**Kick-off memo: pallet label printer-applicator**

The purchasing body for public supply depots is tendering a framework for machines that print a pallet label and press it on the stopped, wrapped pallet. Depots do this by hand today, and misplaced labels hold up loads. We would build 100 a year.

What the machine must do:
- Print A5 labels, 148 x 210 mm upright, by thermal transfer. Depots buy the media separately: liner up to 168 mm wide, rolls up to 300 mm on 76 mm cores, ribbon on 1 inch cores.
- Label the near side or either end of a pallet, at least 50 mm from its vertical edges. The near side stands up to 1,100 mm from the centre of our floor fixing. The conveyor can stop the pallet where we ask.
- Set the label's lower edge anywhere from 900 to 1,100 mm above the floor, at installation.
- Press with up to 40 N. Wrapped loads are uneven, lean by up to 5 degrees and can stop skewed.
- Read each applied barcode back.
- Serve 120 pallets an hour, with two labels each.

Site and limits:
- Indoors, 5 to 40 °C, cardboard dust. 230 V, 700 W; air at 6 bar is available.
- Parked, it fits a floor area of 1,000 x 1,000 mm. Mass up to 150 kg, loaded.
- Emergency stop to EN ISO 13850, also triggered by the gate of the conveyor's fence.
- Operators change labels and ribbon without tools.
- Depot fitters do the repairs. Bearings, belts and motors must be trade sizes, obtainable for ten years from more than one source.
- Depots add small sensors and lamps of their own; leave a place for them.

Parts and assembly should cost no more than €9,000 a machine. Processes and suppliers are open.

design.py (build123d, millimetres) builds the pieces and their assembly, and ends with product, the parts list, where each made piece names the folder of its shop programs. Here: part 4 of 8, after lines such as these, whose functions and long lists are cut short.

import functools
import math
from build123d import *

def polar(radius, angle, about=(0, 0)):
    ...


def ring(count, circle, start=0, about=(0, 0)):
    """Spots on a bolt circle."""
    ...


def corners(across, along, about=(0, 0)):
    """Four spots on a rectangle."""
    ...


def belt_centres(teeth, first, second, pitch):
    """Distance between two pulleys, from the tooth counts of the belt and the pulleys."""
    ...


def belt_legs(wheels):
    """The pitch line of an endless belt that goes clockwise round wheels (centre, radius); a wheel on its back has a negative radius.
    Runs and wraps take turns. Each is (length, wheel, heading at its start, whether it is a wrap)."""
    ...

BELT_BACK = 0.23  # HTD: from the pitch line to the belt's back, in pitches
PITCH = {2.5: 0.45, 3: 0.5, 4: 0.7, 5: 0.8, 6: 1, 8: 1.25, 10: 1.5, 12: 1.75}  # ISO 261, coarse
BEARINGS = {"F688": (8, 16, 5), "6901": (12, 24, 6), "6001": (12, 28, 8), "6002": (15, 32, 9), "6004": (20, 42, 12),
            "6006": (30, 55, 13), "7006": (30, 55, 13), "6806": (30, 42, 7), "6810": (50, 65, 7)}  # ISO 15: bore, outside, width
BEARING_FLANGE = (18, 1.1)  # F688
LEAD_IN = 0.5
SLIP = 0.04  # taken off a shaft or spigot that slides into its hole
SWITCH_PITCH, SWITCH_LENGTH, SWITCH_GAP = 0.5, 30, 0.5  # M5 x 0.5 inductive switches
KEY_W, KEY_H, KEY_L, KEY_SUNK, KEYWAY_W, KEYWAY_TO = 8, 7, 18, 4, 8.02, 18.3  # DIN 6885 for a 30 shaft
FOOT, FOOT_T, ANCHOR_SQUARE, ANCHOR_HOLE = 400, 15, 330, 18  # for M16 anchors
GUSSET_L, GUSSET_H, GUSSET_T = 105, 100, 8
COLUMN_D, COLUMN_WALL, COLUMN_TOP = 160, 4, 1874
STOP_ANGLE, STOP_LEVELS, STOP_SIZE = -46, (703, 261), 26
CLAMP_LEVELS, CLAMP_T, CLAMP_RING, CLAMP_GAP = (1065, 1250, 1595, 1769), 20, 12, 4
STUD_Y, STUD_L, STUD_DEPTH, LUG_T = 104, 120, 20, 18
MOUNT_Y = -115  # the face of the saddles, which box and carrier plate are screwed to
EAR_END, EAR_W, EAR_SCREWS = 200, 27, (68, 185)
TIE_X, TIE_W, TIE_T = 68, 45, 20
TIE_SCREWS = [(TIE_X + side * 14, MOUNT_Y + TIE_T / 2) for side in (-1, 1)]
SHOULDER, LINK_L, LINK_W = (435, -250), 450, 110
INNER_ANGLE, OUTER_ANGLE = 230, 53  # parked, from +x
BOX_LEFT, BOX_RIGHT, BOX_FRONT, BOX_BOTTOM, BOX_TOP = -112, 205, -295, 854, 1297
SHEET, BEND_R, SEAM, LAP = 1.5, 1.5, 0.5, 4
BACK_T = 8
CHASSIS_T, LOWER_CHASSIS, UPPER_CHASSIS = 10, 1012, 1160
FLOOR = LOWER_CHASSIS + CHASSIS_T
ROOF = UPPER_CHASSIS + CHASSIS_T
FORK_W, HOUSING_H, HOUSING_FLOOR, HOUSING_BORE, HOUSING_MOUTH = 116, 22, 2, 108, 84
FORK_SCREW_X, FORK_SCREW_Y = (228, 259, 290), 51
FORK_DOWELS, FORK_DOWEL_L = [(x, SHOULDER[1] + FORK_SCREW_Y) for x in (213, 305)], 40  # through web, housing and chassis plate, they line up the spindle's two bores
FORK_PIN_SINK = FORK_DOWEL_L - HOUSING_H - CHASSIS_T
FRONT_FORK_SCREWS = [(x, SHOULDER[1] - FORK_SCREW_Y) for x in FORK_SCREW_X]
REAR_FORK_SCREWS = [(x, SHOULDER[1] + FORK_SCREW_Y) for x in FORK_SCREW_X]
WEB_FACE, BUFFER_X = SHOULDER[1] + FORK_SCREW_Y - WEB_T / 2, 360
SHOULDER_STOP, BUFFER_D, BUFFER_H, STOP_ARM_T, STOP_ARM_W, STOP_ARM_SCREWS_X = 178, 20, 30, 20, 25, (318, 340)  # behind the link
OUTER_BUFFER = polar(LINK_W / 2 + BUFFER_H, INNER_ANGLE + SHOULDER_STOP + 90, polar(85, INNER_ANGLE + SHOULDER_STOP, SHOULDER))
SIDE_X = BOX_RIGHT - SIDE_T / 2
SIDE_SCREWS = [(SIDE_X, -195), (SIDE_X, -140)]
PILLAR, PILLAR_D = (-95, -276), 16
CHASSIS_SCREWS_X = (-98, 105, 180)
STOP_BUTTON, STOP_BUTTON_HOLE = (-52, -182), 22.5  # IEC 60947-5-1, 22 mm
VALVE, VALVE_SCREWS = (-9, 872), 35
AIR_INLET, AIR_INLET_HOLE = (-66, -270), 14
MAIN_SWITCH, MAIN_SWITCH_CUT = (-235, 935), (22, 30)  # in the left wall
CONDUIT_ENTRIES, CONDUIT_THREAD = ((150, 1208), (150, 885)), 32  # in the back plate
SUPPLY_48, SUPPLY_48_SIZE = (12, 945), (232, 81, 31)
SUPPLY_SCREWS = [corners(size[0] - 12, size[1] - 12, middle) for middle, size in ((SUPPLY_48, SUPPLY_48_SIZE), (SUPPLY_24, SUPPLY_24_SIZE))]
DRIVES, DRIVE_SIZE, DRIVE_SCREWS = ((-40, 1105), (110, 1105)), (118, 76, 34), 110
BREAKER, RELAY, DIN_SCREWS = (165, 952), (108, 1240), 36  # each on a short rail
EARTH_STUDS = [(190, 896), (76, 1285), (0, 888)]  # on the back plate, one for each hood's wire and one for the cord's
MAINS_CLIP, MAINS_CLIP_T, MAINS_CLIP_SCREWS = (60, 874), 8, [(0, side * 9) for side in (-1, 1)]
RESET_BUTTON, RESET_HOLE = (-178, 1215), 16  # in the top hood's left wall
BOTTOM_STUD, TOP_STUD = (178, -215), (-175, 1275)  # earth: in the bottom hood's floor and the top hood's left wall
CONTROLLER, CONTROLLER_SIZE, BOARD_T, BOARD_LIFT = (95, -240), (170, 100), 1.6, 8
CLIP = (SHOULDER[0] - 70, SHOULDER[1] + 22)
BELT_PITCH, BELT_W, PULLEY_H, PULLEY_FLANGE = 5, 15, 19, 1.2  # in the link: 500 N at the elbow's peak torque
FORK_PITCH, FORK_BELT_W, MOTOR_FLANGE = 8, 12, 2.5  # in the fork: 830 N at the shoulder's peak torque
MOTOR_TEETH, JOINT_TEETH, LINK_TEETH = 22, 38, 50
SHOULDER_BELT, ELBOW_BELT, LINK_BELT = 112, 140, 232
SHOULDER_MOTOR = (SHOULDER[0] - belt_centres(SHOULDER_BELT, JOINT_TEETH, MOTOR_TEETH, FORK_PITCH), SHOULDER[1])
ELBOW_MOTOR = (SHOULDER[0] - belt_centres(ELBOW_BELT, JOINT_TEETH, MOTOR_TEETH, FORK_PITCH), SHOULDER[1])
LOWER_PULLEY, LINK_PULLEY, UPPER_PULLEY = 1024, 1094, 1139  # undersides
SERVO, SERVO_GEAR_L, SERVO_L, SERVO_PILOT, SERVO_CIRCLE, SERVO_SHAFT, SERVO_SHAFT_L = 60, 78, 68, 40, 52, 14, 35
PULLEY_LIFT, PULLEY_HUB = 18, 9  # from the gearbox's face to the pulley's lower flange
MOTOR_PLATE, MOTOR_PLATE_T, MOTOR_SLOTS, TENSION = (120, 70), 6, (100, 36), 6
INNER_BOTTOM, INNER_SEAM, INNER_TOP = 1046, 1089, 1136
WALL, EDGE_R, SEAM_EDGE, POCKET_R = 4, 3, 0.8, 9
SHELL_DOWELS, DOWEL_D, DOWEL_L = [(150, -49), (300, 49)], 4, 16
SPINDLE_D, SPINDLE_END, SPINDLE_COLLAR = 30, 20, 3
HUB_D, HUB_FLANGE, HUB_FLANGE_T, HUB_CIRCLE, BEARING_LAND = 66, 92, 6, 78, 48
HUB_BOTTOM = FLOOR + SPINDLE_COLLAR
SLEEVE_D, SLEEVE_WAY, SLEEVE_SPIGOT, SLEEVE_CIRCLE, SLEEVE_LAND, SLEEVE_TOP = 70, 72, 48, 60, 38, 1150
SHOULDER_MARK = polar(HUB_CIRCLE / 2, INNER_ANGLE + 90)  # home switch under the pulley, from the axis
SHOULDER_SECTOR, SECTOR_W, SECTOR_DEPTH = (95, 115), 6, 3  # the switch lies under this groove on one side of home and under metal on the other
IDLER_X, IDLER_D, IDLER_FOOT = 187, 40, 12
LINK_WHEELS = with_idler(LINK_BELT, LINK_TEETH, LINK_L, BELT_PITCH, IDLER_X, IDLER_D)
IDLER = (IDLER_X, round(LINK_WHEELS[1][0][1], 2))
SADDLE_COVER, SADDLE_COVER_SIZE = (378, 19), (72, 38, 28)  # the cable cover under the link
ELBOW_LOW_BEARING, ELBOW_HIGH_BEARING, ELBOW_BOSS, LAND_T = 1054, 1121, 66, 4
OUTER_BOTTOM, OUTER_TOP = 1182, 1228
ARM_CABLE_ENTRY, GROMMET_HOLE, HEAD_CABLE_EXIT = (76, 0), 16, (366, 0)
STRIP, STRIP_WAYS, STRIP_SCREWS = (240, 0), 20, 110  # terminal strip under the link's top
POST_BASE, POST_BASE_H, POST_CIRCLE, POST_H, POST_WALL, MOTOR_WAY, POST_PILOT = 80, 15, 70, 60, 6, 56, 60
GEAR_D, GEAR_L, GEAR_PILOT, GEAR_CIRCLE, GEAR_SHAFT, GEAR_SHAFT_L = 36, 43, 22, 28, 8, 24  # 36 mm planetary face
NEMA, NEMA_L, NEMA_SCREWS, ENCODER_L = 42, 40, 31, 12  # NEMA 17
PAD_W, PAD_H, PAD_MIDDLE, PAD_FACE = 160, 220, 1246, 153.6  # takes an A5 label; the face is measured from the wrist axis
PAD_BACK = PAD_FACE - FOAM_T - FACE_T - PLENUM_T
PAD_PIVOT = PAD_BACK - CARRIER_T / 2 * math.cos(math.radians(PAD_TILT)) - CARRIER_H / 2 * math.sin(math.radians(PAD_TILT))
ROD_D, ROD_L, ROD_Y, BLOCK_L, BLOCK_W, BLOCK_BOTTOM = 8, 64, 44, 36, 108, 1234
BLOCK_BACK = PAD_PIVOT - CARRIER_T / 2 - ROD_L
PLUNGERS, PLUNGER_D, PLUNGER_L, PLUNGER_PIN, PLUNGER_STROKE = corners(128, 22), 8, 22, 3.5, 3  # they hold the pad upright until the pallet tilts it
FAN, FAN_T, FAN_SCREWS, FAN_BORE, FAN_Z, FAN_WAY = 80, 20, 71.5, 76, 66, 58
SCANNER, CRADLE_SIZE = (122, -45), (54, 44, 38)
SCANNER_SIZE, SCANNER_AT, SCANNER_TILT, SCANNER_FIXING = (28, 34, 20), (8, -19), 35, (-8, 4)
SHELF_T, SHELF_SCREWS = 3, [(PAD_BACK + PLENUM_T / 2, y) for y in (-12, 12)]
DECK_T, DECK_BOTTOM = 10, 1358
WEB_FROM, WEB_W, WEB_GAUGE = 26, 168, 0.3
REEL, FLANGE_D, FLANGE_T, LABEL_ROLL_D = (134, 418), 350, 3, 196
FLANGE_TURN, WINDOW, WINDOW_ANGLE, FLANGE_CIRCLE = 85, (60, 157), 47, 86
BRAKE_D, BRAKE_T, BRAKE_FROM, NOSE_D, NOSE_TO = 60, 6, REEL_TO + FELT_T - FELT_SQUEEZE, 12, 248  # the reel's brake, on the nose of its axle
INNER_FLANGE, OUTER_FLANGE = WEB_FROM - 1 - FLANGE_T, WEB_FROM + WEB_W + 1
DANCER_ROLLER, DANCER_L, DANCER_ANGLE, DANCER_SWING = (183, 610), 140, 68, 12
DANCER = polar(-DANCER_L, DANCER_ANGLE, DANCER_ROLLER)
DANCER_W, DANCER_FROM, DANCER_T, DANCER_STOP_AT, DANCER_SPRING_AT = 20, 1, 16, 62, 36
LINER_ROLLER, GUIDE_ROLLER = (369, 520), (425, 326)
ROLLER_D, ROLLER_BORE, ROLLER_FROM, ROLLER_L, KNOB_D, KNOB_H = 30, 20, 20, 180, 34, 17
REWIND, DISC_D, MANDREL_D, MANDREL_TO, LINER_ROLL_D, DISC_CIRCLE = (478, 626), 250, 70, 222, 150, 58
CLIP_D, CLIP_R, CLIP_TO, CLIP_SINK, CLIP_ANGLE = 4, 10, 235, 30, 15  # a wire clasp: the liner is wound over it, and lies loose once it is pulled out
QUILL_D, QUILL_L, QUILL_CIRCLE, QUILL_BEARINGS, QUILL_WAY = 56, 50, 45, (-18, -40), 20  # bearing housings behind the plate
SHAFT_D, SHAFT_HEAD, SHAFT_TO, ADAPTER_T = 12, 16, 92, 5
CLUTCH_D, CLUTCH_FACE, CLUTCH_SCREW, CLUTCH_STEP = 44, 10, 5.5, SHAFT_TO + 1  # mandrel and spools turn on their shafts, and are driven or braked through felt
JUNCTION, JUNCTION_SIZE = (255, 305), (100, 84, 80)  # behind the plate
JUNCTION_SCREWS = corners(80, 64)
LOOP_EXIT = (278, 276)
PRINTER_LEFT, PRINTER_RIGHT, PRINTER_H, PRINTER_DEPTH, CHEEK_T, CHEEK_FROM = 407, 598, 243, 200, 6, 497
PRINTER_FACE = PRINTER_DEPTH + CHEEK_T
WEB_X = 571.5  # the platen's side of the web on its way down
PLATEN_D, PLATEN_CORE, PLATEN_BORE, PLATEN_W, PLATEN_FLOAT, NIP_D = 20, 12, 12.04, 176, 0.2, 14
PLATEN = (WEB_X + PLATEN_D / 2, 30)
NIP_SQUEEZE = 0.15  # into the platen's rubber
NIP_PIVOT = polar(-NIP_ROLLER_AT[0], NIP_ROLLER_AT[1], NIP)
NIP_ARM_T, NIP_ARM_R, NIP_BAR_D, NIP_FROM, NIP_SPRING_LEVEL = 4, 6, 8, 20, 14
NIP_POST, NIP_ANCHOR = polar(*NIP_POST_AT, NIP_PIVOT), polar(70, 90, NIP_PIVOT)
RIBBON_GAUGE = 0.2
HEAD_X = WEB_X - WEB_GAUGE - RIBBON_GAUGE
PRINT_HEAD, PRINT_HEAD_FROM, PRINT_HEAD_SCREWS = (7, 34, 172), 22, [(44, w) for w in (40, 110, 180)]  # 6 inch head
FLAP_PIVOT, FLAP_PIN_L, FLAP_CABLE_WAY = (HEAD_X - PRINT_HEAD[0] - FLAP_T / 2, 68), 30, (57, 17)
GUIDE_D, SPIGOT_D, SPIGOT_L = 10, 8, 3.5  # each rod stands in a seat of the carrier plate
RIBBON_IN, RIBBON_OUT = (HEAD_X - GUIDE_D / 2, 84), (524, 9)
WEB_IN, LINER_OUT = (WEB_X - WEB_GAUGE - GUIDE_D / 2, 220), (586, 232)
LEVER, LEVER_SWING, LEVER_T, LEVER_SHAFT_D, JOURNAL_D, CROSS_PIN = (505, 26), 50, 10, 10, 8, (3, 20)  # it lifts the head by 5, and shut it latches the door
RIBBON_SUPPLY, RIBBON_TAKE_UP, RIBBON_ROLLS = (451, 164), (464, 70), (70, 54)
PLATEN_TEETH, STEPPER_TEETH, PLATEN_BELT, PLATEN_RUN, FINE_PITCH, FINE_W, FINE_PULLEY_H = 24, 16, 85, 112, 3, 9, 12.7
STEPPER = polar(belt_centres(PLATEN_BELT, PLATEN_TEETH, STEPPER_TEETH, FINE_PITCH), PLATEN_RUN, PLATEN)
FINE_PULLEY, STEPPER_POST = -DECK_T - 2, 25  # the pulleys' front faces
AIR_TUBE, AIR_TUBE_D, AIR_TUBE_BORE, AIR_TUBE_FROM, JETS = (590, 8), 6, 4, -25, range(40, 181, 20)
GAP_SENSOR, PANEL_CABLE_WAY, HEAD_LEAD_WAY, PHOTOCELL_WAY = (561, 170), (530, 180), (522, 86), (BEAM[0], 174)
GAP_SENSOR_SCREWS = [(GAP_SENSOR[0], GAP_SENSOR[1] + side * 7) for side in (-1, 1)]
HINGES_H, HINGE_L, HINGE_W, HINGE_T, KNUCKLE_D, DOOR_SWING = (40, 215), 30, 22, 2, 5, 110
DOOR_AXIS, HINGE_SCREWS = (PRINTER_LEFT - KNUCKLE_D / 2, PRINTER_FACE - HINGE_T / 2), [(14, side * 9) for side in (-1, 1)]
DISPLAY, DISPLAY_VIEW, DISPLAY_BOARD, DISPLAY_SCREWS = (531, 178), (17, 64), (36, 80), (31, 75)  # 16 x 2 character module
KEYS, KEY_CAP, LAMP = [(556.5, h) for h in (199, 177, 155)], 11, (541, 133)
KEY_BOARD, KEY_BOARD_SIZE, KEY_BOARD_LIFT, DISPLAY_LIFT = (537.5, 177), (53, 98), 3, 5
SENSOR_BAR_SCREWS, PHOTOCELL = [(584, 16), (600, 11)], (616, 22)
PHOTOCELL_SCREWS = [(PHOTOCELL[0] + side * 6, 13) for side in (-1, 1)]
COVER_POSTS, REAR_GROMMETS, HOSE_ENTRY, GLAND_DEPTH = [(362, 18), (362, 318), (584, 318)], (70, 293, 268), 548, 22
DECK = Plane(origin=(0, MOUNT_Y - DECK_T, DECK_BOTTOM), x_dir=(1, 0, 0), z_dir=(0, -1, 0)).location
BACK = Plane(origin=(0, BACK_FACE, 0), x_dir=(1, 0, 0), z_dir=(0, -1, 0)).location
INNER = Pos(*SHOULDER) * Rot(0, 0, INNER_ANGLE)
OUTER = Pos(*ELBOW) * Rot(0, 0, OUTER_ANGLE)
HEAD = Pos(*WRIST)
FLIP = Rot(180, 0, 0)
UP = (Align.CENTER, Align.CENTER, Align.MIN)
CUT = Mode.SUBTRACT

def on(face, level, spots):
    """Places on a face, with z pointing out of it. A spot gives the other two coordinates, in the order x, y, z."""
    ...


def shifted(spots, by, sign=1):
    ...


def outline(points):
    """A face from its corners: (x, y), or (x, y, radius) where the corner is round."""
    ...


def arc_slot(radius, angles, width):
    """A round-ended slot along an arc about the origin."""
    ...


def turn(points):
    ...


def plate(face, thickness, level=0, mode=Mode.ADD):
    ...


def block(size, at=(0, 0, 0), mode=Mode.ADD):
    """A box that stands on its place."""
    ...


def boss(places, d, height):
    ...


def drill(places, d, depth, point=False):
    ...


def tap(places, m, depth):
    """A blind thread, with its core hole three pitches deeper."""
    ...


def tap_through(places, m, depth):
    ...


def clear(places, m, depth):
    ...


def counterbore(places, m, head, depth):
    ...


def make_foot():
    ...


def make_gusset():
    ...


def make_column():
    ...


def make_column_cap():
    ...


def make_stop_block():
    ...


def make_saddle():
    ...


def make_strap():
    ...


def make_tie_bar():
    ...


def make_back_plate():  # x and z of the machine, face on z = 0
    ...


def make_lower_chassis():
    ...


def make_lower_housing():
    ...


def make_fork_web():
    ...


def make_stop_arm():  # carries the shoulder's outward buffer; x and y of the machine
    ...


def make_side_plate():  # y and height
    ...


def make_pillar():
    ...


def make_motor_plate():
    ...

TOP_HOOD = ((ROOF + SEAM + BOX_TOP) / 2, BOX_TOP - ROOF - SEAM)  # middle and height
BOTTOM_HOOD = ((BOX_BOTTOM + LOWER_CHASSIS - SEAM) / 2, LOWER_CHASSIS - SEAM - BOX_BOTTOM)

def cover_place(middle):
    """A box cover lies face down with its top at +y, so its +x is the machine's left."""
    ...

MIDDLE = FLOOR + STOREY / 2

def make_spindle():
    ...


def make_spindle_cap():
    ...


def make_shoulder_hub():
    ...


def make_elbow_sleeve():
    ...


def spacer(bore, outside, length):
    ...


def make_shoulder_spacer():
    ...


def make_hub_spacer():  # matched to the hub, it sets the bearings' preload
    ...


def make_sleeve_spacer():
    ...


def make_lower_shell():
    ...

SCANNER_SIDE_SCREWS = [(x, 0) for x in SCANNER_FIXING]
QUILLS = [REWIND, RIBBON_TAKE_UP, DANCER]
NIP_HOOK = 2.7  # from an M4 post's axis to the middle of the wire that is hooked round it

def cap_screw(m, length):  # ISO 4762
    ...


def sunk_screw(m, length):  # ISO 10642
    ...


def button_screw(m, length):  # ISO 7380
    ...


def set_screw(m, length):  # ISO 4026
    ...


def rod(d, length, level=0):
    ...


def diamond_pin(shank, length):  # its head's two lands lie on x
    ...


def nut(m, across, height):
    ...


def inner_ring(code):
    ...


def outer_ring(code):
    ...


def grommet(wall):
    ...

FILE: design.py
def buffer(d, height, m, stud):
    with BuildPart() as rubber:
        turn([(0, -stud), (m, -stud, 0.5), (m, 0), (d, 0), (d, height, 1.5), (0, height)])
    return rubber.part


# ================================================================ pulleys and belts, bought and bored to size
def pulley_sizes(teeth, pitch):
    """Pitch radius, radius over the teeth, and the grooves' radius."""
    return teeth * pitch / math.tau, teeth * pitch / math.tau - 0.114 * pitch, 0.34 * pitch


def toothed(teeth, pitch=BELT_PITCH, height=PULLEY_H, flange=PULLEY_FLANGE):
    """A pulley's body, with a groove at +x."""
    _, tip, groove = pulley_sizes(teeth, pitch)
    with BuildSketch() as teeth_:
        Circle(tip)
        with PolarLocations(tip - 0.1 * pitch, teeth):
            Circle(groove, mode=CUT)
    plate(teeth_.sketch, height - 2 * flange, flange)
    if flange:
        boss([Pos(), Pos(0, 0, height - flange)], 2 * tip + pitch + 0.5, flange)


SHOULDER_PULLEY_H = INNER_BOTTOM - LOWER_PULLEY


def make_shoulder_pulley():  # it has no flanges, so that it goes down through its belt
    with BuildPart() as pulley:
        toothed(JOINT_TEETH, FORK_PITCH, SHOULDER_PULLEY_H, 0)
        drill(on("+Z", SHOULDER_PULLEY_H, [(0, 0)]), HUB_D, SHOULDER_PULLEY_H)
        tap(on("+Z", SHOULDER_PULLEY_H, ring(6, HUB_CIRCLE)), 5, 12)  # blind, so that the home switch sees its groove alone
        plate(arc_slot(HUB_CIRCLE / 2, SHOULDER_SECTOR, SECTOR_W), SECTOR_DEPTH, 0, CUT)
    return pulley.part

def sleeve_pulley(teeth, pitch, flange, face, start):
    with BuildPart() as pulley:
        toothed(teeth, pitch, PULLEY_H, flange)
        drill(on("+Z", PULLEY_H, [(0, 0)]), SLEEVE_SPIGOT, PULLEY_H)
        counterbore(on(face, PULLEY_H if face == "+Z" else 0, ring(4, SLEEVE_CIRCLE, start)), 4, 5, PULLEY_H)
    return pulley.part


def make_elbow_pulley():
    with BuildPart() as pulley:
        toothed(LINK_TEETH)
        drill(on("+Z", PULLEY_H, [(0, 0)]), SPINDLE_D + 0.02, PULLEY_H)
        block((KEYWAY_TO, KEYWAY_W, PULLEY_H), Rot(0, 0, OUTER_ANGLE - INNER_ANGLE - ELBOW_PULLEY_TURN) * Pos(KEYWAY_TO / 2, 0), CUT)
    return pulley.part


def make_motor_pulley():
    with BuildPart() as pulley:
        toothed(MOTOR_TEETH, FORK_PITCH, PULLEY_H, MOTOR_FLANGE)
        boss(on("-Z", 0, [(0, 0)]), 27, PULLEY_HUB)
        drill(on("+Z", PULLEY_H, [(0, 0)]), SERVO_SHAFT + 0.02, PULLEY_H + PULLEY_HUB)
        block((9.3, 5.02, PULLEY_H + PULLEY_HUB), (-9.3 / 2, 0, -PULLEY_HUB), CUT)
        tap_through(on("+X", 13.5, [(0, -PULLEY_HUB / 2)]), 4, 8)
    return pulley.part


def fine_pulley(teeth, bore):
    with BuildPart() as pulley:
        toothed(teeth, FINE_PITCH, FINE_PULLEY_H)
        boss(on("+Z", FINE_PULLEY_H, [(0, 0)]), bore + 9, 7)
        drill(on("-Z", 0, [(0, 0)]), bore + 0.02, FINE_PULLEY_H + 7)
        tap_through(on("+X", bore / 2 + 4.5, [(0, FINE_PULLEY_H + 3.5)]), 3, 5.5)
    return pulley.part


def two_wheels(first, second, teeth, pitch):
    return [((0, 0), first * pitch / math.tau), ((belt_centres(teeth, first, second, pitch), 0), second * pitch / math.tau)]


def belt_point(legs, s, h):
    """The point s along a belt's pitch line and h outside it."""
    s %= sum(leg[0] for leg in legs)
    for length, (centre, radius), heading, wrap in legs:
        if s <= length + 1e-9:
            return polar(radius + h, heading + 90 - math.degrees(s / radius), centre) if wrap else polar(s, heading, polar(radius + h, heading + 90, centre))
        s -= length


def belt_phase(wheels, pitch, groove):
    """With a groove of the first pulley at that angle: how far along the belt its first tooth lies, and the angle of a groove in the last pulley."""
    legs = belt_legs(wheels)
    start = math.radians(legs[0][2] + 90 - groove) * wheels[0][1] % pitch
    return start, legs[-3][2] + 90 - math.degrees((start - sum(leg[0] for leg in legs[:-3])) % pitch / wheels[-1][1])


def belt(wheels, pitch, groove, width):
    legs, start, back, s = belt_legs(wheels), belt_phase(wheels, pitch, groove)[0], [], 0
    for length, _, _, wrap in legs:
        a, middle, b = [Vector(*belt_point(legs, s + length * part, BELT_BACK * pitch)) for part in (0, 0.5, 1)]
        back.append(Edge.make_three_point_arc(a, middle, b) if wrap else Edge.make_line(a, b))
        s += length
    tooth = [(-0.29, -0.112), (-0.14, -0.5), (0.14, -0.5), (0.29, -0.112)]
    inside = [(*belt_point(legs, start + (k + along) * pitch, depth * pitch), 0) for k in range(round(s / pitch)) for along, depth in tooth]
    with BuildPart() as loop:
        plate(Face(Wire(back), [Wire.make_polygon(inside)]), width)
    return loop.part


FORK_GROOVE = INNER_ANGLE - 180  # the fork's belts run toward -x
SHOULDER_DRIVE = (two_wheels(JOINT_TEETH, MOTOR_TEETH, SHOULDER_BELT, FORK_PITCH), FORK_PITCH, FORK_GROOVE)
ELBOW_DRIVE = (two_wheels(JOINT_TEETH, MOTOR_TEETH, ELBOW_BELT, FORK_PITCH), FORK_PITCH, FORK_GROOVE)
LINK_DRIVE = (LINK_WHEELS, BELT_PITCH, 0)
PLATEN_DRIVE = (two_wheels(PLATEN_TEETH, STEPPER_TEETH, PLATEN_BELT, FINE_PITCH), FINE_PITCH, 90)
ELBOW_PULLEY_TURN = belt_phase(*LINK_DRIVE)[1]
BELT_LIFT, FORK_BELT_LIFT = (PULLEY_H - BELT_W) / 2, (PULLEY_H - FORK_BELT_W) / 2


# ================================================================ motors (the face is z = 0, and the shaft points up)
def chamfered_square(side, cut):
    return outline([polar(side / 2 * math.hypot(1, 1 - 2 * cut / side), 90 * k + way * math.degrees(math.atan(1 - 2 * cut / side))) for k in range(4) for way in (-1, 1)])


def make_servo_case():
    with BuildPart() as case:
        boss(on("-Z", 0, [(0, 0)]), SERVO, SERVO_GEAR_L - 15)
        plate(chamfered_square(SERVO, 4), 15, -SERVO_GEAR_L)
        plate(chamfered_square(SERVO, 8), SERVO_L - 20, 20 - SERVO_GEAR_L - SERVO_L)
        plate(chamfered_square(SERVO - 4, 12), 20, -SERVO_GEAR_L - SERVO_L)  # encoder
        block((18, 5, 34), (0, SERVO / 2 + 1, 10 - SERVO_GEAR_L - SERVO_L))  # power and encoder sockets
        boss([Pos()], SERVO_PILOT - SLIP, 3)
        drill(on("+Z", 3, [(0, 0)]), SERVO_SHAFT + 0.1, 23)
        drill(on("+Z", 0, ring(4, SERVO_CIRCLE, 45)), 5, 12)
    return case.part


def make_servo_shaft():
    with BuildPart() as shaft:
        turn([(0, -19.9), (SERVO_SHAFT, -19.9), (SERVO_SHAFT, SERVO_SHAFT_L, LEAD_IN), (0, SERVO_SHAFT_L)])
        block((5, 5, 22), (-6.5, 0, 10))  # DIN 6885 key
    return shaft.part


def planetary_face():
    boss(on("-Z", 0, [(0, 0)]), GEAR_D, GEAR_L)
    boss([Pos()], GEAR_PILOT, 2.5)
    drill(on("+Z", 2.5, [(0, 0)]), GEAR_SHAFT + 0.1, 17.5)
    drill(on("+Z", 0, ring(4, GEAR_CIRCLE, 45)), 3, 8)


def make_wrist_motor_case():
    with BuildPart() as case:
        planetary_face()
        plate(chamfered_square(NEMA, 5), NEMA_L, -GEAR_L - NEMA_L)
        boss(on("-Z", -GEAR_L - NEMA_L, [(0, 0)]), GEAR_D, ENCODER_L)
    return case.part


def make_round_motor_case():
    with BuildPart() as case:
        planetary_face()
        boss(on("-Z", -GEAR_L, [(0, 0)]), GEAR_D - 0.4, 48)
    return case.part


def flatted_shaft(d, length, flat):
    with BuildPart() as shaft:
        turn([(0, -14.9), (d - 0.01, -14.9), (d - 0.01, length, 0.4), (0, length)])
        block((d, d, length), (0, flat, 4), CUT)
    return shaft.part


def make_stepper_case():
    with BuildPart() as case:
        plate(chamfered_square(NEMA, 4), NEMA_L + 8, -NEMA_L - 8)
        boss([Pos()], GEAR_PILOT, 2)
        drill(on("+Z", 2, [(0, 0)]), 5.1, 17)
        drill(on("+Z", 0, corners(NEMA_SCREWS, NEMA_SCREWS)), 3, 5.5)
    return case.part


def make_fan_frame():  # it draws air from z = 0
    with BuildPart() as frame:
        with BuildSketch():
            RectangleRounded(FAN, FAN, 4)
            Circle(FAN_BORE / 2, mode=CUT)
        extrude(amount=FAN_T)
        with BuildSketch(Plane.XY.offset(FAN_T - 3)):
            Circle(17.5)
            with PolarLocations(FAN_BORE / 4 + 1, 4, 45):
                Rectangle(FAN_BORE / 2, 4)
        extrude(amount=3)
        for d in (46, 61):  # finger guard
            turn([(d, FAN_T - 2), (d + 4, FAN_T - 2), (d + 4, FAN_T), (d, FAN_T)])
        boss(on("-Z", FAN_T, [(0, 0)]), 8, 16)
        clear(on("+Z", FAN_T, corners(FAN_SCREWS, FAN_SCREWS)), 4, FAN_T)
    return frame.part


def make_fan_rotor():
    with BuildPart() as rotor:
        turn([(0, 2), (35, 2, 1.5), (35, FAN_T - 3.2), (8.1, FAN_T - 3.2), (8.1, FAN_T - 16.1), (0, FAN_T - 16.1)])
        with PolarLocations(26.5, 7), Locations(Location((0, 0, FAN_T / 2 - 0.5), (40, 0, 0))):
            Box(20, 17, 1.2)
    return rotor.part


# ================================================================ electrical and air parts
def make_inductive_switch():  # its face is z = 0
    return rod(5, SWITCH_LENGTH, -SWITCH_LENGTH)


def make_stop_button():
    with BuildPart() as body:
        turn([(0, -13), (22, -13), (22, 0), (29.5, 0), (29.5, 17, 1), (0, 17)])
    return body.part


def make_stop_mushroom():
    with BuildPart() as head:
        turn([(0, 17), (22, 17), (22, 21), (36, 21, 1), (36, 39, 3), (0, 39)])
    return head.part


def make_stop_contacts():
    with BuildPart() as contacts:
        block((29.5, 29.5, 6), (0, 0, -19))
        with GridLocations(10, 0, 2, 1):
            block((9.7, 38, 28), (0, 0, -47))
    return contacts.part


def supply(size):
    with BuildPart() as case:
        block(size)
        block((17, size[1], 14), (size[0] / 2 - 8.5, 0, size[2] - 14), CUT)  # the terminals lie on this step
        with Locations((size[0] / 2 - 9, 0, size[2] - 14)), GridLocations(0, 9.5, 1, 7):
            Cylinder(3.2, 3, align=UP)
        with Locations((-10, 0, size[2] - 1)), GridLocations(14, 0, size[0] // 20, 1):
            Box(5, size[1] - 30, 1, align=UP, mode=CUT)  # vents
        feet = corners(size[0] - 12, size[1] - 12)
        with Locations(*on("+Z", 1.5, feet)):
            Box(12, 12, size[2], align=UP, mode=CUT)
        clear(on("+Z", 1.5, feet), 4, 1.5)
    return case.part


def make_servo_drive():
    length, width, height = DRIVE_SIZE
    with BuildPart() as drive:
        block((length, width, 3))
        block((length - 20, width, height))
        with Locations((0, -width / 2 + 6, height)), GridLocations(30, 0, 3, 1):
            Box(24, 10, 8, align=UP)  # plugs: supply, motor, encoder and control
        clear(on("+Z", 3, [(side * DRIVE_SCREWS / 2, 0) for side in (-1, 1)]), 4, 3)
    return drive.part


def make_din_rail():  # EN 60715, 35 x 7.5
    with BuildPart() as rail:
        half = [(12.5, 1), (12.5, 7.5), (17.5, 7.5), (17.5, 6.5), (13.5, 6.5), (13.5, 0)]
        extrude(Plane.YZ * outline(half + [(-y, z) for y, z in half[::-1]]), DIN_SCREWS / 2 + 7, dir=(1, 0, 0), both=True)
        clear(on("+Z", 1, [(side * DIN_SCREWS / 2, 0) for side in (-1, 1)]), 4, 1)
    return rail.part


def rail_module(width, height, depth):
    with BuildPart() as module:
        block((width, height, depth - 20), (0, 0, 4))
        block((width, 45, depth))
        block((width, 35, 7.5), mode=CUT)
        for side in (-1, 1):
            block((width, 0.6, 1.5), (0, side * 17.2, 5))  # catches behind the rail's lips
    return module.part


def make_main_switch():
    with BuildPart() as switch:
        block((*MAIN_SWITCH_CUT, 24), (0, 0, -24))
        block((MAIN_SWITCH_CUT[0] + 3, MAIN_SWITCH_CUT[1] + 3, 2))
        block((MAIN_SWITCH_CUT[0] - 3, MAIN_SWITCH_CUT[1] - 6, 6))
        block((MAIN_SWITCH_CUT[0], MAIN_SWITCH_CUT[1] + 1, 2), (0, 0, -SHEET - 2))  # snaps
    return switch.part


def make_reset_button():
    with BuildPart() as button:
        turn([(0, -33), (RESET_HOLE - 2, -33), (RESET_HOLE - 2, -15), (RESET_HOLE, -15), (RESET_HOLE, 0), (18, 0), (18, 2, 0.8), (12, 2), (12, 2.3), (0, 2.3)])
    return button.part


def make_mains_clip():  # the cord runs along x, squeezed from 8 to 6.5
    with BuildPart() as clamp:
        block((8, 26, MAINS_CLIP_T))
        block((8, 8.5, 6.5), mode=CUT)
        clear(on("+Z", MAINS_CLIP_T, MAINS_CLIP_SCREWS), 4, MAINS_CLIP_T)
    return clamp.part


def make_earth_lug():
    with BuildPart() as lug:
        turn([(5.3, 0), (10, 0), (10, 0.8), (5.3, 0.8)])
        block((8, 4, 0.8), (-7, 0, 0))
        boss(on("-X", -9, [(0, 2.5)]), 5, 10)
    return lug.part


def make_mains_plug():  # IEC 60309, 16 A
    with BuildPart() as body:
        turn([(0, 0), (26, 0, 2), (26, 20), (46, 32), (54, 70), (54, 84), (43.5, 84), (43.5, 120), (39, 120), (39, 86), (0, 86)])
        boss(on("+Z", 86, ring(3, 17.5)), 5, 32)
    return body.part


def make_line_plug():  # IEC 61076-2-101, M12
    with BuildPart() as body:
        turn([(0, 0), (14, 0, 1), (14, 10), (20, 14), (20, 46.5, 1), (12, 46.5), (12, 55), (10, 55), (10, 47), (0, 47)])
    return body.part


def make_conduit_elbow():  # the conduit leaves toward +y
    reach = 53
    with BuildPart() as elbow:
        turn([(0, -BACK_T - 8), (CONDUIT_THREAD, -BACK_T - 8), (CONDUIT_THREAD, 0), (42, 0), (42, reach + 22, 8), (0, reach + 22)])
        boss(on("+Y", 0, [(0, reach)]), 46, 38)
        drill(on("-Z", -BACK_T - 8, [(0, 0)]), 26, BACK_T + reach + 18)
        drill(on("+Y", 38, [(0, reach)]), 40.2, 14)
        drill(on("+Y", 38, [(0, reach)]), 25, 38)
    return elbow.part


def make_elbow_gland():  # the cable leaves toward +x
    with BuildPart() as gland:
        turn([(0, -6), (12, -6), (12, 0), (18, 0), (18, 22, 3), (0, 22)])
        boss(on("+X", 0, [(0, 13)]), 14, 16)
        drill(on("-Z", -6, [(0, 0)]), 8, 23)
        drill(on("+X", 16, [(0, 13)]), 7.2, 16)
    return gland.part


def make_junction_box():  # with its glands
    length, width, depth = JUNCTION_SIZE
    with BuildPart() as box:
        with BuildSketch():
            RectangleRounded(length, width, 5)
        extrude(amount=depth)
        block((length - 6, width - 6, depth), (0, 0, 3), CUT)
        boss(on("-X", -length / 2, [(10, depth - 27)]), 46, 12)
        drill(on("-X", -length / 2 - 12, [(10, depth - 27)]), 40.2, 15)
        glands = [(y, GLAND_DEPTH) for y in (-24, JUNCTION[1] - REAR_GROMMETS[1])]
        boss(on("+X", length / 2, glands), 27, 26)
        drill(on("+X", length / 2 + 26, glands), 11, 29)
        boss(on("+Y", width / 2, [(30, GLAND_DEPTH)]), 15, 10)
        drill(on("+Y", width / 2 + 10, [(30, GLAND_DEPTH)]), 6, 13)
        block((14, 50, 26), (0, -4, 3))  # terminals
        clear(on("+Z", 3, JUNCTION_SCREWS), 4, 3)
        drill(on("+Z", 3, [(LOOP_EXIT[0] - JUNCTION[0], JUNCTION[1] - LOOP_EXIT[1])]), GROMMET_HOLE + 4, 3)
    return box.part


def make_junction_lid():
    length, width, depth = JUNCTION_SIZE
    with BuildPart() as lid:
        with BuildSketch(Plane.XY.offset(depth)):
            RectangleRounded(length, width, 5)
        extrude(amount=3)
        block((length - 6, width - 6, 3), (0, 0, depth - 3))
    return lid.part


def cable_clip(d):  # the cable runs along x
    eye = [(d / 2 + 8.5, d / 2 + 1.5)]
    with BuildPart() as clip:
        block((12, eye[0][0] + 6, 1.5), (0, eye[0][0] / 2 - 3, 0))
        boss(on("+X", -6, eye), d + 3, 12)
        drill(on("+X", 6, eye), d, 12)
        clear(on("+Z", 1.5, [(0, 0)]), 4, 1.5)
    return clip.part


def make_terminal_strip():
    with BuildPart() as strip:
        block((STRIP_SCREWS + 10, 20, 4))
        with GridLocations(5, 0, STRIP_WAYS, 1):
            block((4.4, 20, 14))
        clear(on("+Z", 4, [(side * STRIP_SCREWS / 2, 0) for side in (-1, 1)]), 3, 4)
    return strip.part


def make_air_valve():  # with its push-in fittings: the outlet at -y, the supply at +y
    with BuildPart() as valve:
        block((44, 27, 18))
        block((17, 22, 18), (-30, 0, 0))
        block((26, 30, 18), (-51, 4, 0))  # coil
        boss(on("-Y", -13.5, [(0, 9)]) + on("+Y", 13.5, [(8, 9)]), 12, 2.5)
        drill(on("-Y", -16, [(0, 9)]) + on("+Y", 16, [(8, 9)]), 6, 10)
        drill(on("-Z", 0, [(side * VALVE_SCREWS / 2, 0) for side in (-1, 1)]), 3, 10)
    return valve.part


def make_air_inlet():  # bulkhead union, M14 x 1, for 6 mm hose
    with BuildPart() as union:
        turn([(6, -14), (AIR_INLET_HOLE, -14), (AIR_INLET_HOLE, 0), (19, 0), (19, 4), (14, 6), (10, 16), (6, 16)])
    return union.part


def make_air_throttle():  # its needle screw sets the jets' strength
    with BuildPart() as throttle:
        turn([(AIR_TUBE_D - 0.08, 0), (10.5, 0, 1), (10.5, -36, 1), (AIR_TUBE_D, -36), (AIR_TUBE_D, -24), (4, -24), (4, -12), (AIR_TUBE_D - 0.08, -12)])
        boss(on("-X", -3, [(0, -18)]), 8, 20)
    return throttle.part


def make_scanner():  # origin: its middle
    deep, wide, high = SCANNER_SIZE
    with BuildPart() as scanner:
        Box(deep, wide, high)
        block((2, wide - 8, high - 6), (deep / 2, 0, 3 - high / 2), CUT)  # its window
        drill(on("-Y", -wide / 2, SCANNER_SIDE_SCREWS), 3, 6.5)
    return scanner.part


def make_photocell():
    with BuildPart() as cell:
        block((20, 32, 12))
        boss(on("+X", 10, [(8, 6)]), 9, 2)  # its lens looks at the conveyor
        clear(on("+Z", 12, shifted(PHOTOCELL_SCREWS, PHOTOCELL, -1)), 3, 12)
    return cell.part


def make_gap_sensor():
    with BuildPart() as sensor:
        block((12, 24, 45))
        drill(on("-Z", 0, shifted(GAP_SENSOR_SCREWS, GAP_SENSOR, -1)), 3, 8)
    return sensor.part


def make_print_head():  # origin: the lower edge of its face
    thick, high, long = PRINT_HEAD
    with BuildPart() as head:
        plate(outline([(0, 0, 1), (0, high), (-thick, high), (-thick, 0)]), long, WEB_FROM - 2)
        drill(on("-X", -thick, shifted(PRINT_HEAD_SCREWS, (PRINT_HEAD_FROM, 0), -1)), 3, 5)
    return head.part


def make_display():
    with BuildPart() as module:
        block((*DISPLAY_BOARD, BOARD_T))
        block((24.3, 69, BOARD_T + 7.6))
        clear(on("+Z", BOARD_T, corners(*DISPLAY_SCREWS)), 2.5, BOARD_T)
    return module.part


def make_panel_key():
    with BuildPart() as key:
        block((6, 6, 4))
        boss([Pos()], 3.5, 14)
        with BuildSketch(Plane.XY.offset(13)):
            RectangleRounded(KEY_CAP, KEY_CAP, 1.5)
        extrude(amount=6)
    return key.part


def make_panel_lamp():
    with BuildPart() as lamp:
        turn([(0, 0), (4.5, 0), (4.5, 15), (3, 15), (3, 18.5, 1), (0, 18.5)])
    return lamp.part


# ================================================================ labels and ribbon
def band(wheels, gauge):
    """A strip as wide as the web, round wheels (centre, radius, turn): turn is 1 where it goes round anticlockwise, -1 where clockwise."""
    sides = []
    for side in (-1, 1):
        bends = [(Vector(*centre), way * (radius + gauge / 2) + side * gauge / 2) for centre, radius, way in wheels]
        runs = []
        for (a, ra), (b, rb) in zip(bends, bends[1:]):
            heading = math.atan2((b - a).Y, (b - a).X) - math.asin((rb - ra) / (b - a).length)
            right = Vector(math.sin(heading), -math.cos(heading))
            runs.append((a + right * ra, b + right * rb, Vector(math.cos(heading), math.sin(heading))))
        sides.append((runs[0][0], runs[-1][1], [Edge.make_line(a, b) for a, b, _ in runs] + [Edge.make_tangent_arc(p[1], p[2], q[0]) for p, q in zip(runs, runs[1:])]))
    ends = [Edge.make_line(sides[0][k], sides[1][k]) for k in (0, 1)]
    with BuildPart() as strip:
        plate(Face(Wire.combine(sides[0][2] + sides[1][2] + ends)[0]), WEB_W, WEB_FROM)
    return strip.part


def make_liner_roll():
    with BuildPart() as roll:
        add(spacer(MANDREL_D, LINER_ROLL_D, WEB_W))
        block((2 * CLIP_D, CLIP_D + 0.4, WEB_W), (MANDREL_D / 2 + 0.2, 0, 0), CUT)  # it is wound over the clip
    return roll.part


def make_web():
    sag = 300  # the radius of the slack run where it lies on the guide roller
    return band([(REEL, LABEL_ROLL_D / 2, 1), (DANCER_ROLLER, ROLLER_D / 2, -1), (polar(sag + ROLLER_D / 2 + WEB_GAUGE, 46, GUIDE_ROLLER), sag, 1), (WEB_IN, GUIDE_D / 2, -1),
                 ((WEB_X + 0.55, 0.6), 0.55, 1), (PLATEN, PLATEN_D / 2 - NIP_SQUEEZE - WEB_GAUGE - 0.02, 1), (LINER_OUT, GUIDE_D / 2, 1), (LINER_ROLLER, ROLLER_D / 2, -1), (REWIND, LINER_ROLL_D / 2, 1)], WEB_GAUGE)


def make_ribbon():
    return band([(RIBBON_SUPPLY, RIBBON_ROLLS[0] / 2, 1), (RIBBON_IN, GUIDE_D / 2, -1), ((HEAD_X - 1, PRINT_HEAD_FROM + 1), 1, -1), (RIBBON_OUT, GUIDE_D / 2, -1),
                 (RIBBON_TAKE_UP, RIBBON_ROLLS[1] / 2, -1)], RIBBON_GAUGE)


def threads(places, m, depth, pitch=None, male=False):
    """The threads of a bought part, from each place down."""
    return [{"male": male, "d": m, "pitch": pitch or PITCH[m], "from": tuple(p.position), "to": tuple((p * Pos(0, 0, -depth)).position)} for p in places]


# ================================================================ places
@functools.cache
def piece(make, *sizes):
    return make(*sizes)


def at(spot, z=0):
    return Pos(*spot, z)


def copies(name, first, last):
    return [f"{name}-{k}" for k in range(first, last + 1)]


CLAMPS = [Pos(0, 0, z) for z in CLAMP_LEVELS]
STUDS = [(side * STUD_Y, CLAMP_T / 2) for side in (-1, 1)]
STOPS = [Rot(0, 0, STOP_ANGLE) * Pos(COLUMN_D / 2, 0, z) for z in STOP_LEVELS]
SHOULDER_SERVO = at(SHOULDER_MOTOR, LOWER_PULLEY - PULLEY_LIFT)
ELBOW_SERVO = at(ELBOW_MOTOR, UPPER_PULLEY - PULLEY_LIFT)
SHOULDER_ROTOR = SHOULDER_SERVO * Rot(0, 0, 180 + belt_phase(*SHOULDER_DRIVE)[1])
ELBOW_ROTOR = ELBOW_SERVO * Rot(0, 0, 180 + belt_phase(*ELBOW_DRIVE)[1])
FORK_WEB = Pos(SHOULDER[0], SHOULDER[1] + FORK_SCREW_Y, FLOOR + HOUSING_H)
OUTER_BUFFER_PLACE = at(OUTER_BUFFER, MIDDLE) * Rot(0, 0, INNER_ANGLE + SHOULDER_STOP - 90) * Rot(0, 90, 0)
SIDE_PLATE = Plane(origin=(SIDE_X, 0, FLOOR), x_dir=(0, 1, 0), z_dir=(1, 0, 0)).location
ELBOW_AXIS = INNER * Pos(LINK_L, 0)
IDLER_POST = INNER * at(IDLER, INNER_BOTTOM + WALL + IDLER_FOOT)
WRIST_POST = OUTER * Pos(LINK_L, 0, OUTER_TOP)
WRIST_MOTOR = Pos(0, 0, POST_H - POST_WALL)
GUIDE = HEAD * Pos(BLOCK_BACK, 0, PAD_MIDDLE)
CARRIER = HEAD * Pos(PAD_PIVOT, 0, PAD_MIDDLE)
RODS = [(y, 0) for y in (-ROD_Y, ROD_Y)]
YOKES = [CARRIER * Rot(-90 * side, 0, 0) * Pos(0, 0, PAD_W / 2) for side in (-1, 1)]
PLUNGER_PLACES = [CARRIER * p for p in on("+X", PAD_BACK - PAD_PIVOT - PLUNGER_STROKE, PLUNGERS)]
SHELF_LEVEL = PAD_MIDDLE - PAD_H / 2 - SHELF_T
CRADLE = HEAD * at(SCANNER, SHELF_LEVEL)
TOP_COVER, MIDDLE_COVER, BOTTOM_COVER = cover_place(TOP_HOOD[0]), cover_place(MIDDLE), cover_place(BOTTOM_HOOD[0])
HOOD_STUDS = [at(BOTTOM_STUD, BOX_BOTTOM) * Rot(0, 0, -90), on("+X", BOX_LEFT, [TOP_STUD])[0] * Rot(0, 0, 90)]  # z points into the box
STOP_PLACE = at(STOP_BUTTON, BOX_TOP)
VALVE_PLACE = Plane(origin=(VALVE[0], BOX_FRONT + SHEET, VALVE[1]), x_dir=(-1, 0, 0), z_dir=(0, 1, 0)).location
REEL_PLACE = DECK * at(REEL) * Rot(0, 0, FLANGE_TURN)
HUB_LOCK = REEL_PLACE * Pos(0, 0, OUTER_FLANGE + FLANGE_T)
DANCER_ARM = DECK * at(DANCER, DANCER_FROM) * Rot(0, 0, DANCER_ANGLE)
ROLLERS = [DECK * at(spot, ROLLER_FROM) for spot in (DANCER_ROLLER, LINER_ROLLER, GUIDE_ROLLER)]
QUILL_PLACES = [DECK * at(spot) for spot in QUILLS]
MANDREL = QUILL_PLACES[0] * Rot(0, 0, CLIP_ANGLE)
SPOOLS = [DECK * at(spot) for spot in (RIBBON_SUPPLY, RIBBON_TAKE_UP)]
SPOOL_SEAT, MANDREL_SEAT, BRAKE_SEAT = CLUTCH_STEP + 1.6, CLUTCH_STEP + 2, BRAKE_FROM + BRAKE_T  # where the springs press
QUILL_MOTOR = Pos(0, 0, -DECK_T - QUILL_L - ADAPTER_T)
STEPPER_PLACE = DECK * at(STEPPER, -DECK_T - STEPPER_POST)
PLATEN_PULLEY = DECK * at(PLATEN, FINE_PULLEY) * Rot(0, 0, PLATEN_RUN + 90) * FLIP
STEPPER_TURN = Rot(0, 0, PLATEN_RUN + belt_phase(*PLATEN_DRIVE)[1])
STEPPER_PULLEY = DECK * at(STEPPER, FINE_PULLEY) * STEPPER_TURN * FLIP
FLAP = DECK * at(FLAP_PIVOT)
LEVER_PLACE, NIP_PLACE = DECK * at(LEVER), DECK * at(NIP_PIVOT)
NIP_SPRING_PLACE = DECK * Plane(origin=(*NIP_POST, NIP_SPRING_LEVEL), x_dir=(0, 0, 1), z_dir=(*shifted([NIP_ANCHOR], NIP_POST, -1)[0], 0)).location * Pos(0, 0, -NIP_HOOK) * Rot(Z=90)
HINGES = [DECK * Plane(origin=(DOOR_AXIS[0], h, DOOR_AXIS[1]), x_dir=(1, 0, 0), z_dir=(0, -1, 0)).location for h in HINGES_H]
PLATEN_BEARINGS = [DECK * at(PLATEN, BEARING_FLANGE[1]) * FLIP, DECK * at(PLATEN, PRINTER_DEPTH - BEARING_FLANGE[1] - PLATEN_FLOAT)]
JUNCTION_PLACE = DECK * at(JUNCTION, -DECK_T) * FLIP
KEY_BOARD_LEVEL = PRINTER_FACE + KEY_BOARD_LIFT
DISPLAY_LEVEL = KEY_BOARD_LEVEL + BOARD_T + DISPLAY_LIFT


def front(spots, level=0):
    """Places that face out from the carrier plate."""
    return [DECK * p for p in on("+Z", level, spots)]


def rear(spots, level=-DECK_T):
    """Places that face back from the carrier plate."""
    return [DECK * p for p in on("-Z", level, spots)]


if __name__ == "__main__":
    assembly = Compound(children=[
        # stand
        Pos() * piece(make_foot),  # Foot-1
        Pos(0, 0, FOOT_T) * Rot(0, 0, STOP_ANGLE) * piece(make_column),  # Column-1
        *[p * Pos(COLUMN_D / 2, GUSSET_T / 2, FOOT_T) * Rot(90, 0, 0) * piece(make_gusset) for p in [Rot(0, 0, 45 + 90 * k) for k in range(4)]],  # Gusset
        Pos(0, 0, COLUMN_TOP) * piece(make_column_cap),  # Column cap-1
        *[p * piece(make_stop_block) for p in STOPS],  # Stop block
        *[p * on("+X", STOP_SIZE - 2, [(0, 0)])[0] * cap_screw(6, 30) for p in STOPS],  # Cap screw M6x30
        Pos(490, -42, 27) * Rot(0, 90, 0) * piece(make_mains_plug),  # Mains plug-1
        Pos(470, -100, 10) * Rot(0, 90, 0) * piece(make_line_plug),  # Line plug-1
        # clamps
        *[p * piece(make_saddle) for p in CLAMPS],  # Saddle
        *[p * piece(rod, 10, STUD_L, -STUD_L) for p in [c * s for c in CLAMPS for s in on("-X", CLAMP_GAP / 2 + STUD_DEPTH - STUD_L, STUDS)]],  # Stud
        *[p * piece(make_strap) for p in CLAMPS],  # Strap
        *[p * piece(spacer, 10.5, 20, 2) for p in [c * s for c in CLAMPS for s in on("-X", -CLAMP_GAP / 2 - LUG_T, STUDS)]],  # Washer M10
        *[p * piece(nut, 10, 16, 8.4) for p in [c * s for c in CLAMPS for s in on("-X", -CLAMP_GAP / 2 - LUG_T - 2, STUDS)]],  # Nut M10
        Pos(TIE_X, MOUNT_Y + TIE_T / 2, CLAMP_LEVELS[1] + CLAMP_T) * piece(make_tie_bar),  # Tie bar-1

        *[p * cap_screw(6, 35) for p in on("-Z", CLAMP_LEVELS[1], TIE_SCREWS) + on("+Z", CLAMP_LEVELS[2] + CLAMP_T, TIE_SCREWS)],  # Cap screw M6x35
        # box: back plate and electrics
        BACK * piece(make_back_plate),  # Back plate-1
        BACK * at(SUPPLY_48) * piece(supply, SUPPLY_48_SIZE),  # Supply 48 V-1
        *[BACK * p * button_screw(4, 8) for p in on("+Z", 1.5, SUPPLY_SCREWS[0])],  # Button screw M4x8
        BACK * at(CONDUIT_ENTRIES[1], -BACK_T) * FLIP * piece(make_conduit_elbow),  # Conduit elbow-1
        BACK * at(CONDUIT_ENTRIES[1]) * piece(nut, CONDUIT_THREAD, 38, 6),  # Conduit nut-1
        BACK * at(BREAKER) * piece(make_din_rail),  # Din rail-1
        *[BACK * at(BREAKER) * p * button_screw(4, 8) for p in on("+Z", 1, [(side * DIN_SCREWS / 2, 0) for side in (-1, 1)])],  # Button screw M4x8
        BACK * at(BREAKER) * piece(rail_module, 36, 82, 70),  # Circuit breaker-1
        BACK * at(EARTH_STUDS[0]) * piece(spacer, 5.3, 10, 0.6),  # Earth lock washer-1
        BACK * at(EARTH_STUDS[0], 0.6) * Rot(0, 0, 90) * piece(make_earth_lug),  # Earth lug-1
        BACK * at(EARTH_STUDS[0], 1.4) * cap_screw(5, 8),  # Cap screw M5x8-1
        BACK * at(EARTH_STUDS[2]) * piece(spacer, 5.3, 10, 0.6),  # Earth lock washer-2
        BACK * at(EARTH_STUDS[2], 0.6) * Rot(0, 0, 90) * piece(make_earth_lug),  # Earth lug-2
        BACK * at(EARTH_STUDS[2], 1.4) * cap_screw(5, 8),  # Cap screw M5x8-2
        BACK * at(MAINS_CLIP) * piece(make_mains_clip),  # Mains clip-1
        *[BACK * at(MAINS_CLIP) * p * button_screw(4, 16) for p in on("+Z", MAINS_CLIP_T, MAINS_CLIP_SCREWS)],  # Button screw M4x16
        *[BACK * p * sunk_screw(8, 25) for p in on("+Z", 0, [(x, z + CLAMP_T / 2) for x in EAR_SCREWS for z in CLAMP_LEVELS[:2]])],  # Sunk screw M8x25
        *[BACK * p * piece(make_servo_drive) for p in on("+Z", 0, DRIVES)],  # Servo drive
        *[BACK * p * cap_screw(4, 10) for p in on("+Z", 3, [(x + side * DRIVE_SCREWS / 2, z) for x, z in DRIVES for side in (-1, 1)])],  # Cap screw M4x10
        # lower fork arm and shoulder drive
        Pos(0, 0, LOWER_CHASSIS) * piece(make_lower_chassis),  # Lower chassis-1
        at(SHOULDER, FLOOR) * piece(make_lower_housing),  # Lower housing-1
        *[p * sunk_screw(5, 20) for p in on("-Z", LOWER_CHASSIS, FRONT_FORK_SCREWS)],  # Sunk screw M5x20
        FORK_WEB * piece(make_fork_web),  # Fork web-1
        *[p * sunk_screw(5, 45) for p in on("-Z", LOWER_CHASSIS, REAR_FORK_SCREWS)],  # Sunk screw M5x45
        on("-Y", WEB_FACE, [(BUFFER_X, MIDDLE)])[0] * piece(buffer, BUFFER_D, BUFFER_H, 6, 10),  # Shoulder buffer-1
        *[p * piece(rod, DOWEL_D, FORK_DOWEL_L) for p in on("+Z", LOWER_CHASSIS, FORK_DOWELS[1:]) + on("-Z", ROOF, FORK_DOWELS[1:])],  # Fork dowel
        *[p * Rot(0, 0, 90) * piece(diamond_pin, FORK_PIN_SINK, FORK_DOWEL_L) for p in on("-Z", LOWER_CHASSIS + FORK_DOWEL_L, FORK_DOWELS[:1]) + on("+Z", ROOF - FORK_DOWEL_L, FORK_DOWELS[:1])],  # Fork diamond pin
        Pos(0, 0, MIDDLE - STOP_ARM_T / 2) * piece(make_stop_arm),  # Stop arm-1
        *[p * sunk_screw(6, 25) for p in on("-Y", WEB_FACE, [(x, MIDDLE) for x in STOP_ARM_SCREWS_X])],  # Sunk screw M6x25
        OUTER_BUFFER_PLACE * piece(buffer, BUFFER_D, BUFFER_H, 6, 10),  # Shoulder buffer-2
        SIDE_PLATE * piece(make_side_plate),  # Side plate-1
        *[p * sunk_screw(4, 20) for p in on("-Z", LOWER_CHASSIS, SIDE_SCREWS)],  # Sunk screw M4x20
        at(PILLAR, FLOOR) * piece(make_pillar),  # Pillar-1
        on("-Z", LOWER_CHASSIS, [PILLAR])[0] * sunk_screw(5, 20),  # Sunk screw M5x20-4
        at(SHOULDER, FLOOR) * piece(make_spindle),  # Spindle-1
        at(SHOULDER, LOWER_CHASSIS) * FLIP * piece(make_spindle_cap),  # Spindle cap-1
        at(SHOULDER, LOWER_CHASSIS - 6) * FLIP * sunk_screw(8, 25),  # Sunk screw M8x25-5
        at(shifted([SHOULDER_MARK], SHOULDER)[0], LOWER_PULLEY - SWITCH_GAP) * piece(make_inductive_switch),  # Inductive switch-1
        at(shifted([SHOULDER_MARK], SHOULDER)[0], LOWER_CHASSIS) * FLIP * piece(nut, 5, 7, 2.5),  # Switch nut-1
        at(CLIP, LOWER_CHASSIS) * FLIP * piece(cable_clip, 11),  # Cable clip-1
        at(CLIP, LOWER_CHASSIS - 1.5) * FLIP * button_screw(4, 10),  # Button screw M4x10-1
        SHOULDER_SERVO * piece(make_servo_case),  # Servo case-1
        SHOULDER_SERVO * Rot(0, 0, 180 + belt_phase(*SHOULDER_DRIVE)[1]) * piece(make_servo_shaft),  # Servo shaft-1
        SHOULDER_SERVO * piece(make_motor_plate),  # Motor plate-1
        *[SHOULDER_SERVO * p * sunk_screw(5, 16) for p in on("+Z", MOTOR_PLATE_T, ring(4, SERVO_CIRCLE, 45))],  # Sunk screw M5x16
        SHOULDER_ROTOR * Pos(0, 0, PULLEY_LIFT) * piece(make_motor_pulley),  # Motor pulley-1
        SHOULDER_ROTOR * on("+X", SERVO_SHAFT / 2 + 6, [(0, PULLEY_LIFT - PULLEY_HUB / 2)])[0] * set_screw(4, 6),  # Set screw M4x6-1
        *[SHOULDER_SERVO * p * piece(spacer, 5.3, 10, 1) for p in on("-Z", 0, corners(*MOTOR_SLOTS))],  # Washer M5
        *[SHOULDER_SERVO * p * cap_screw(5, 16) for p in on("-Z", -1, corners(*MOTOR_SLOTS))],  # Cap screw M5x16
        *[BACK * p * sunk_screw(5, 20) for p in on("-Z", -BACK_T, [(x, LOWER_CHASSIS + CHASSIS_T / 2) for x in CHASSIS_SCREWS_X])],  # Sunk screw M5x20
        # inner link
        INNER * Pos(0, 0, INNER_BOTTOM) * piece(make_lower_shell),  # Lower shell-1
        INNER * at(SADDLE_COVER, INNER_BOTTOM + WALL) * piece(grommet, WALL),  # Link grommet-1
        INNER * Pos(0, 0, HUB_BOTTOM) * piece(make_shoulder_hub),  # Shoulder hub-1
        INNER * Pos(0, 0, HUB_BOTTOM) * inner_ring("7006"),  # Bearing 7006 inner ring-1
        INNER * Pos(0, 0, HUB_BOTTOM) * outer_ring("7006"),  # Bearing 7006 outer ring-1
        INNER * Pos(0, 0, HUB_BOTTOM + BEARINGS["7006"][2]) * piece(make_hub_spacer),  # Hub spacer-1
        INNER * Pos(0, 0, INNER_SEAM - BEARINGS["7006"][2]) * inner_ring("7006"),  # Bearing 7006 inner ring-2
        INNER * Pos(0, 0, INNER_SEAM - BEARINGS["7006"][2]) * outer_ring("7006"),  # Bearing 7006 outer ring-2
        INNER * Pos(0, 0, LOWER_PULLEY) * piece(make_shoulder_pulley),  # Shoulder pulley-1
        *[INNER * p * cap_screw(5, 20) for p in on("+Z", INNER_BOTTOM + WALL + HUB_FLANGE_T, ring(6, HUB_CIRCLE))],  # Cap screw M5x20
        INNER * Pos(0, 0, INNER_SEAM) * piece(make_shoulder_spacer),  # Shoulder spacer-1
        INNER * Pos(0, 0, LINK_PULLEY) * piece(make_elbow_sleeve),  # Elbow sleeve-1
        INNER * Pos(0, 0, LINK_PULLEY) * inner_ring("6806"),  # Bearing 6806 inner ring-1
        INNER * Pos(0, 0, LINK_PULLEY) * outer_ring("6806"),  # Bearing 6806 outer ring-1
        INNER * Pos(0, 0, LINK_PULLEY + BEARINGS["6806"][2]) * piece(make_sleeve_spacer),  # Sleeve spacer-1
        INNER * Pos(0, 0, SLEEVE_TOP - BEARINGS["6806"][2]) * inner_ring("6806"),  # Bearing 6806 inner ring-2
        INNER * Pos(0, 0, SLEEVE_TOP - BEARINGS["6806"][2]) * outer_ring("6806"),  # Bearing 6806 outer ring-2
        INNER * Pos(0, 0, LINK_PULLEY) * piece(sleeve_pulley, LINK_TEETH, BELT_PITCH, PULLEY_FLANGE, "-Z", 0),  # Sleeve pulley-1
        *[INNER * p * cap_screw(4, 25) for p in on("-Z", LINK_PULLEY + 5, ring(4, SLEEVE_CIRCLE))],  # Cap screw M4x25
        ELBOW_AXIS * Pos(0, 0, ELBOW_LOW_BEARING) * inner_ring("6006"),  # Bearing 6006 inner ring-1
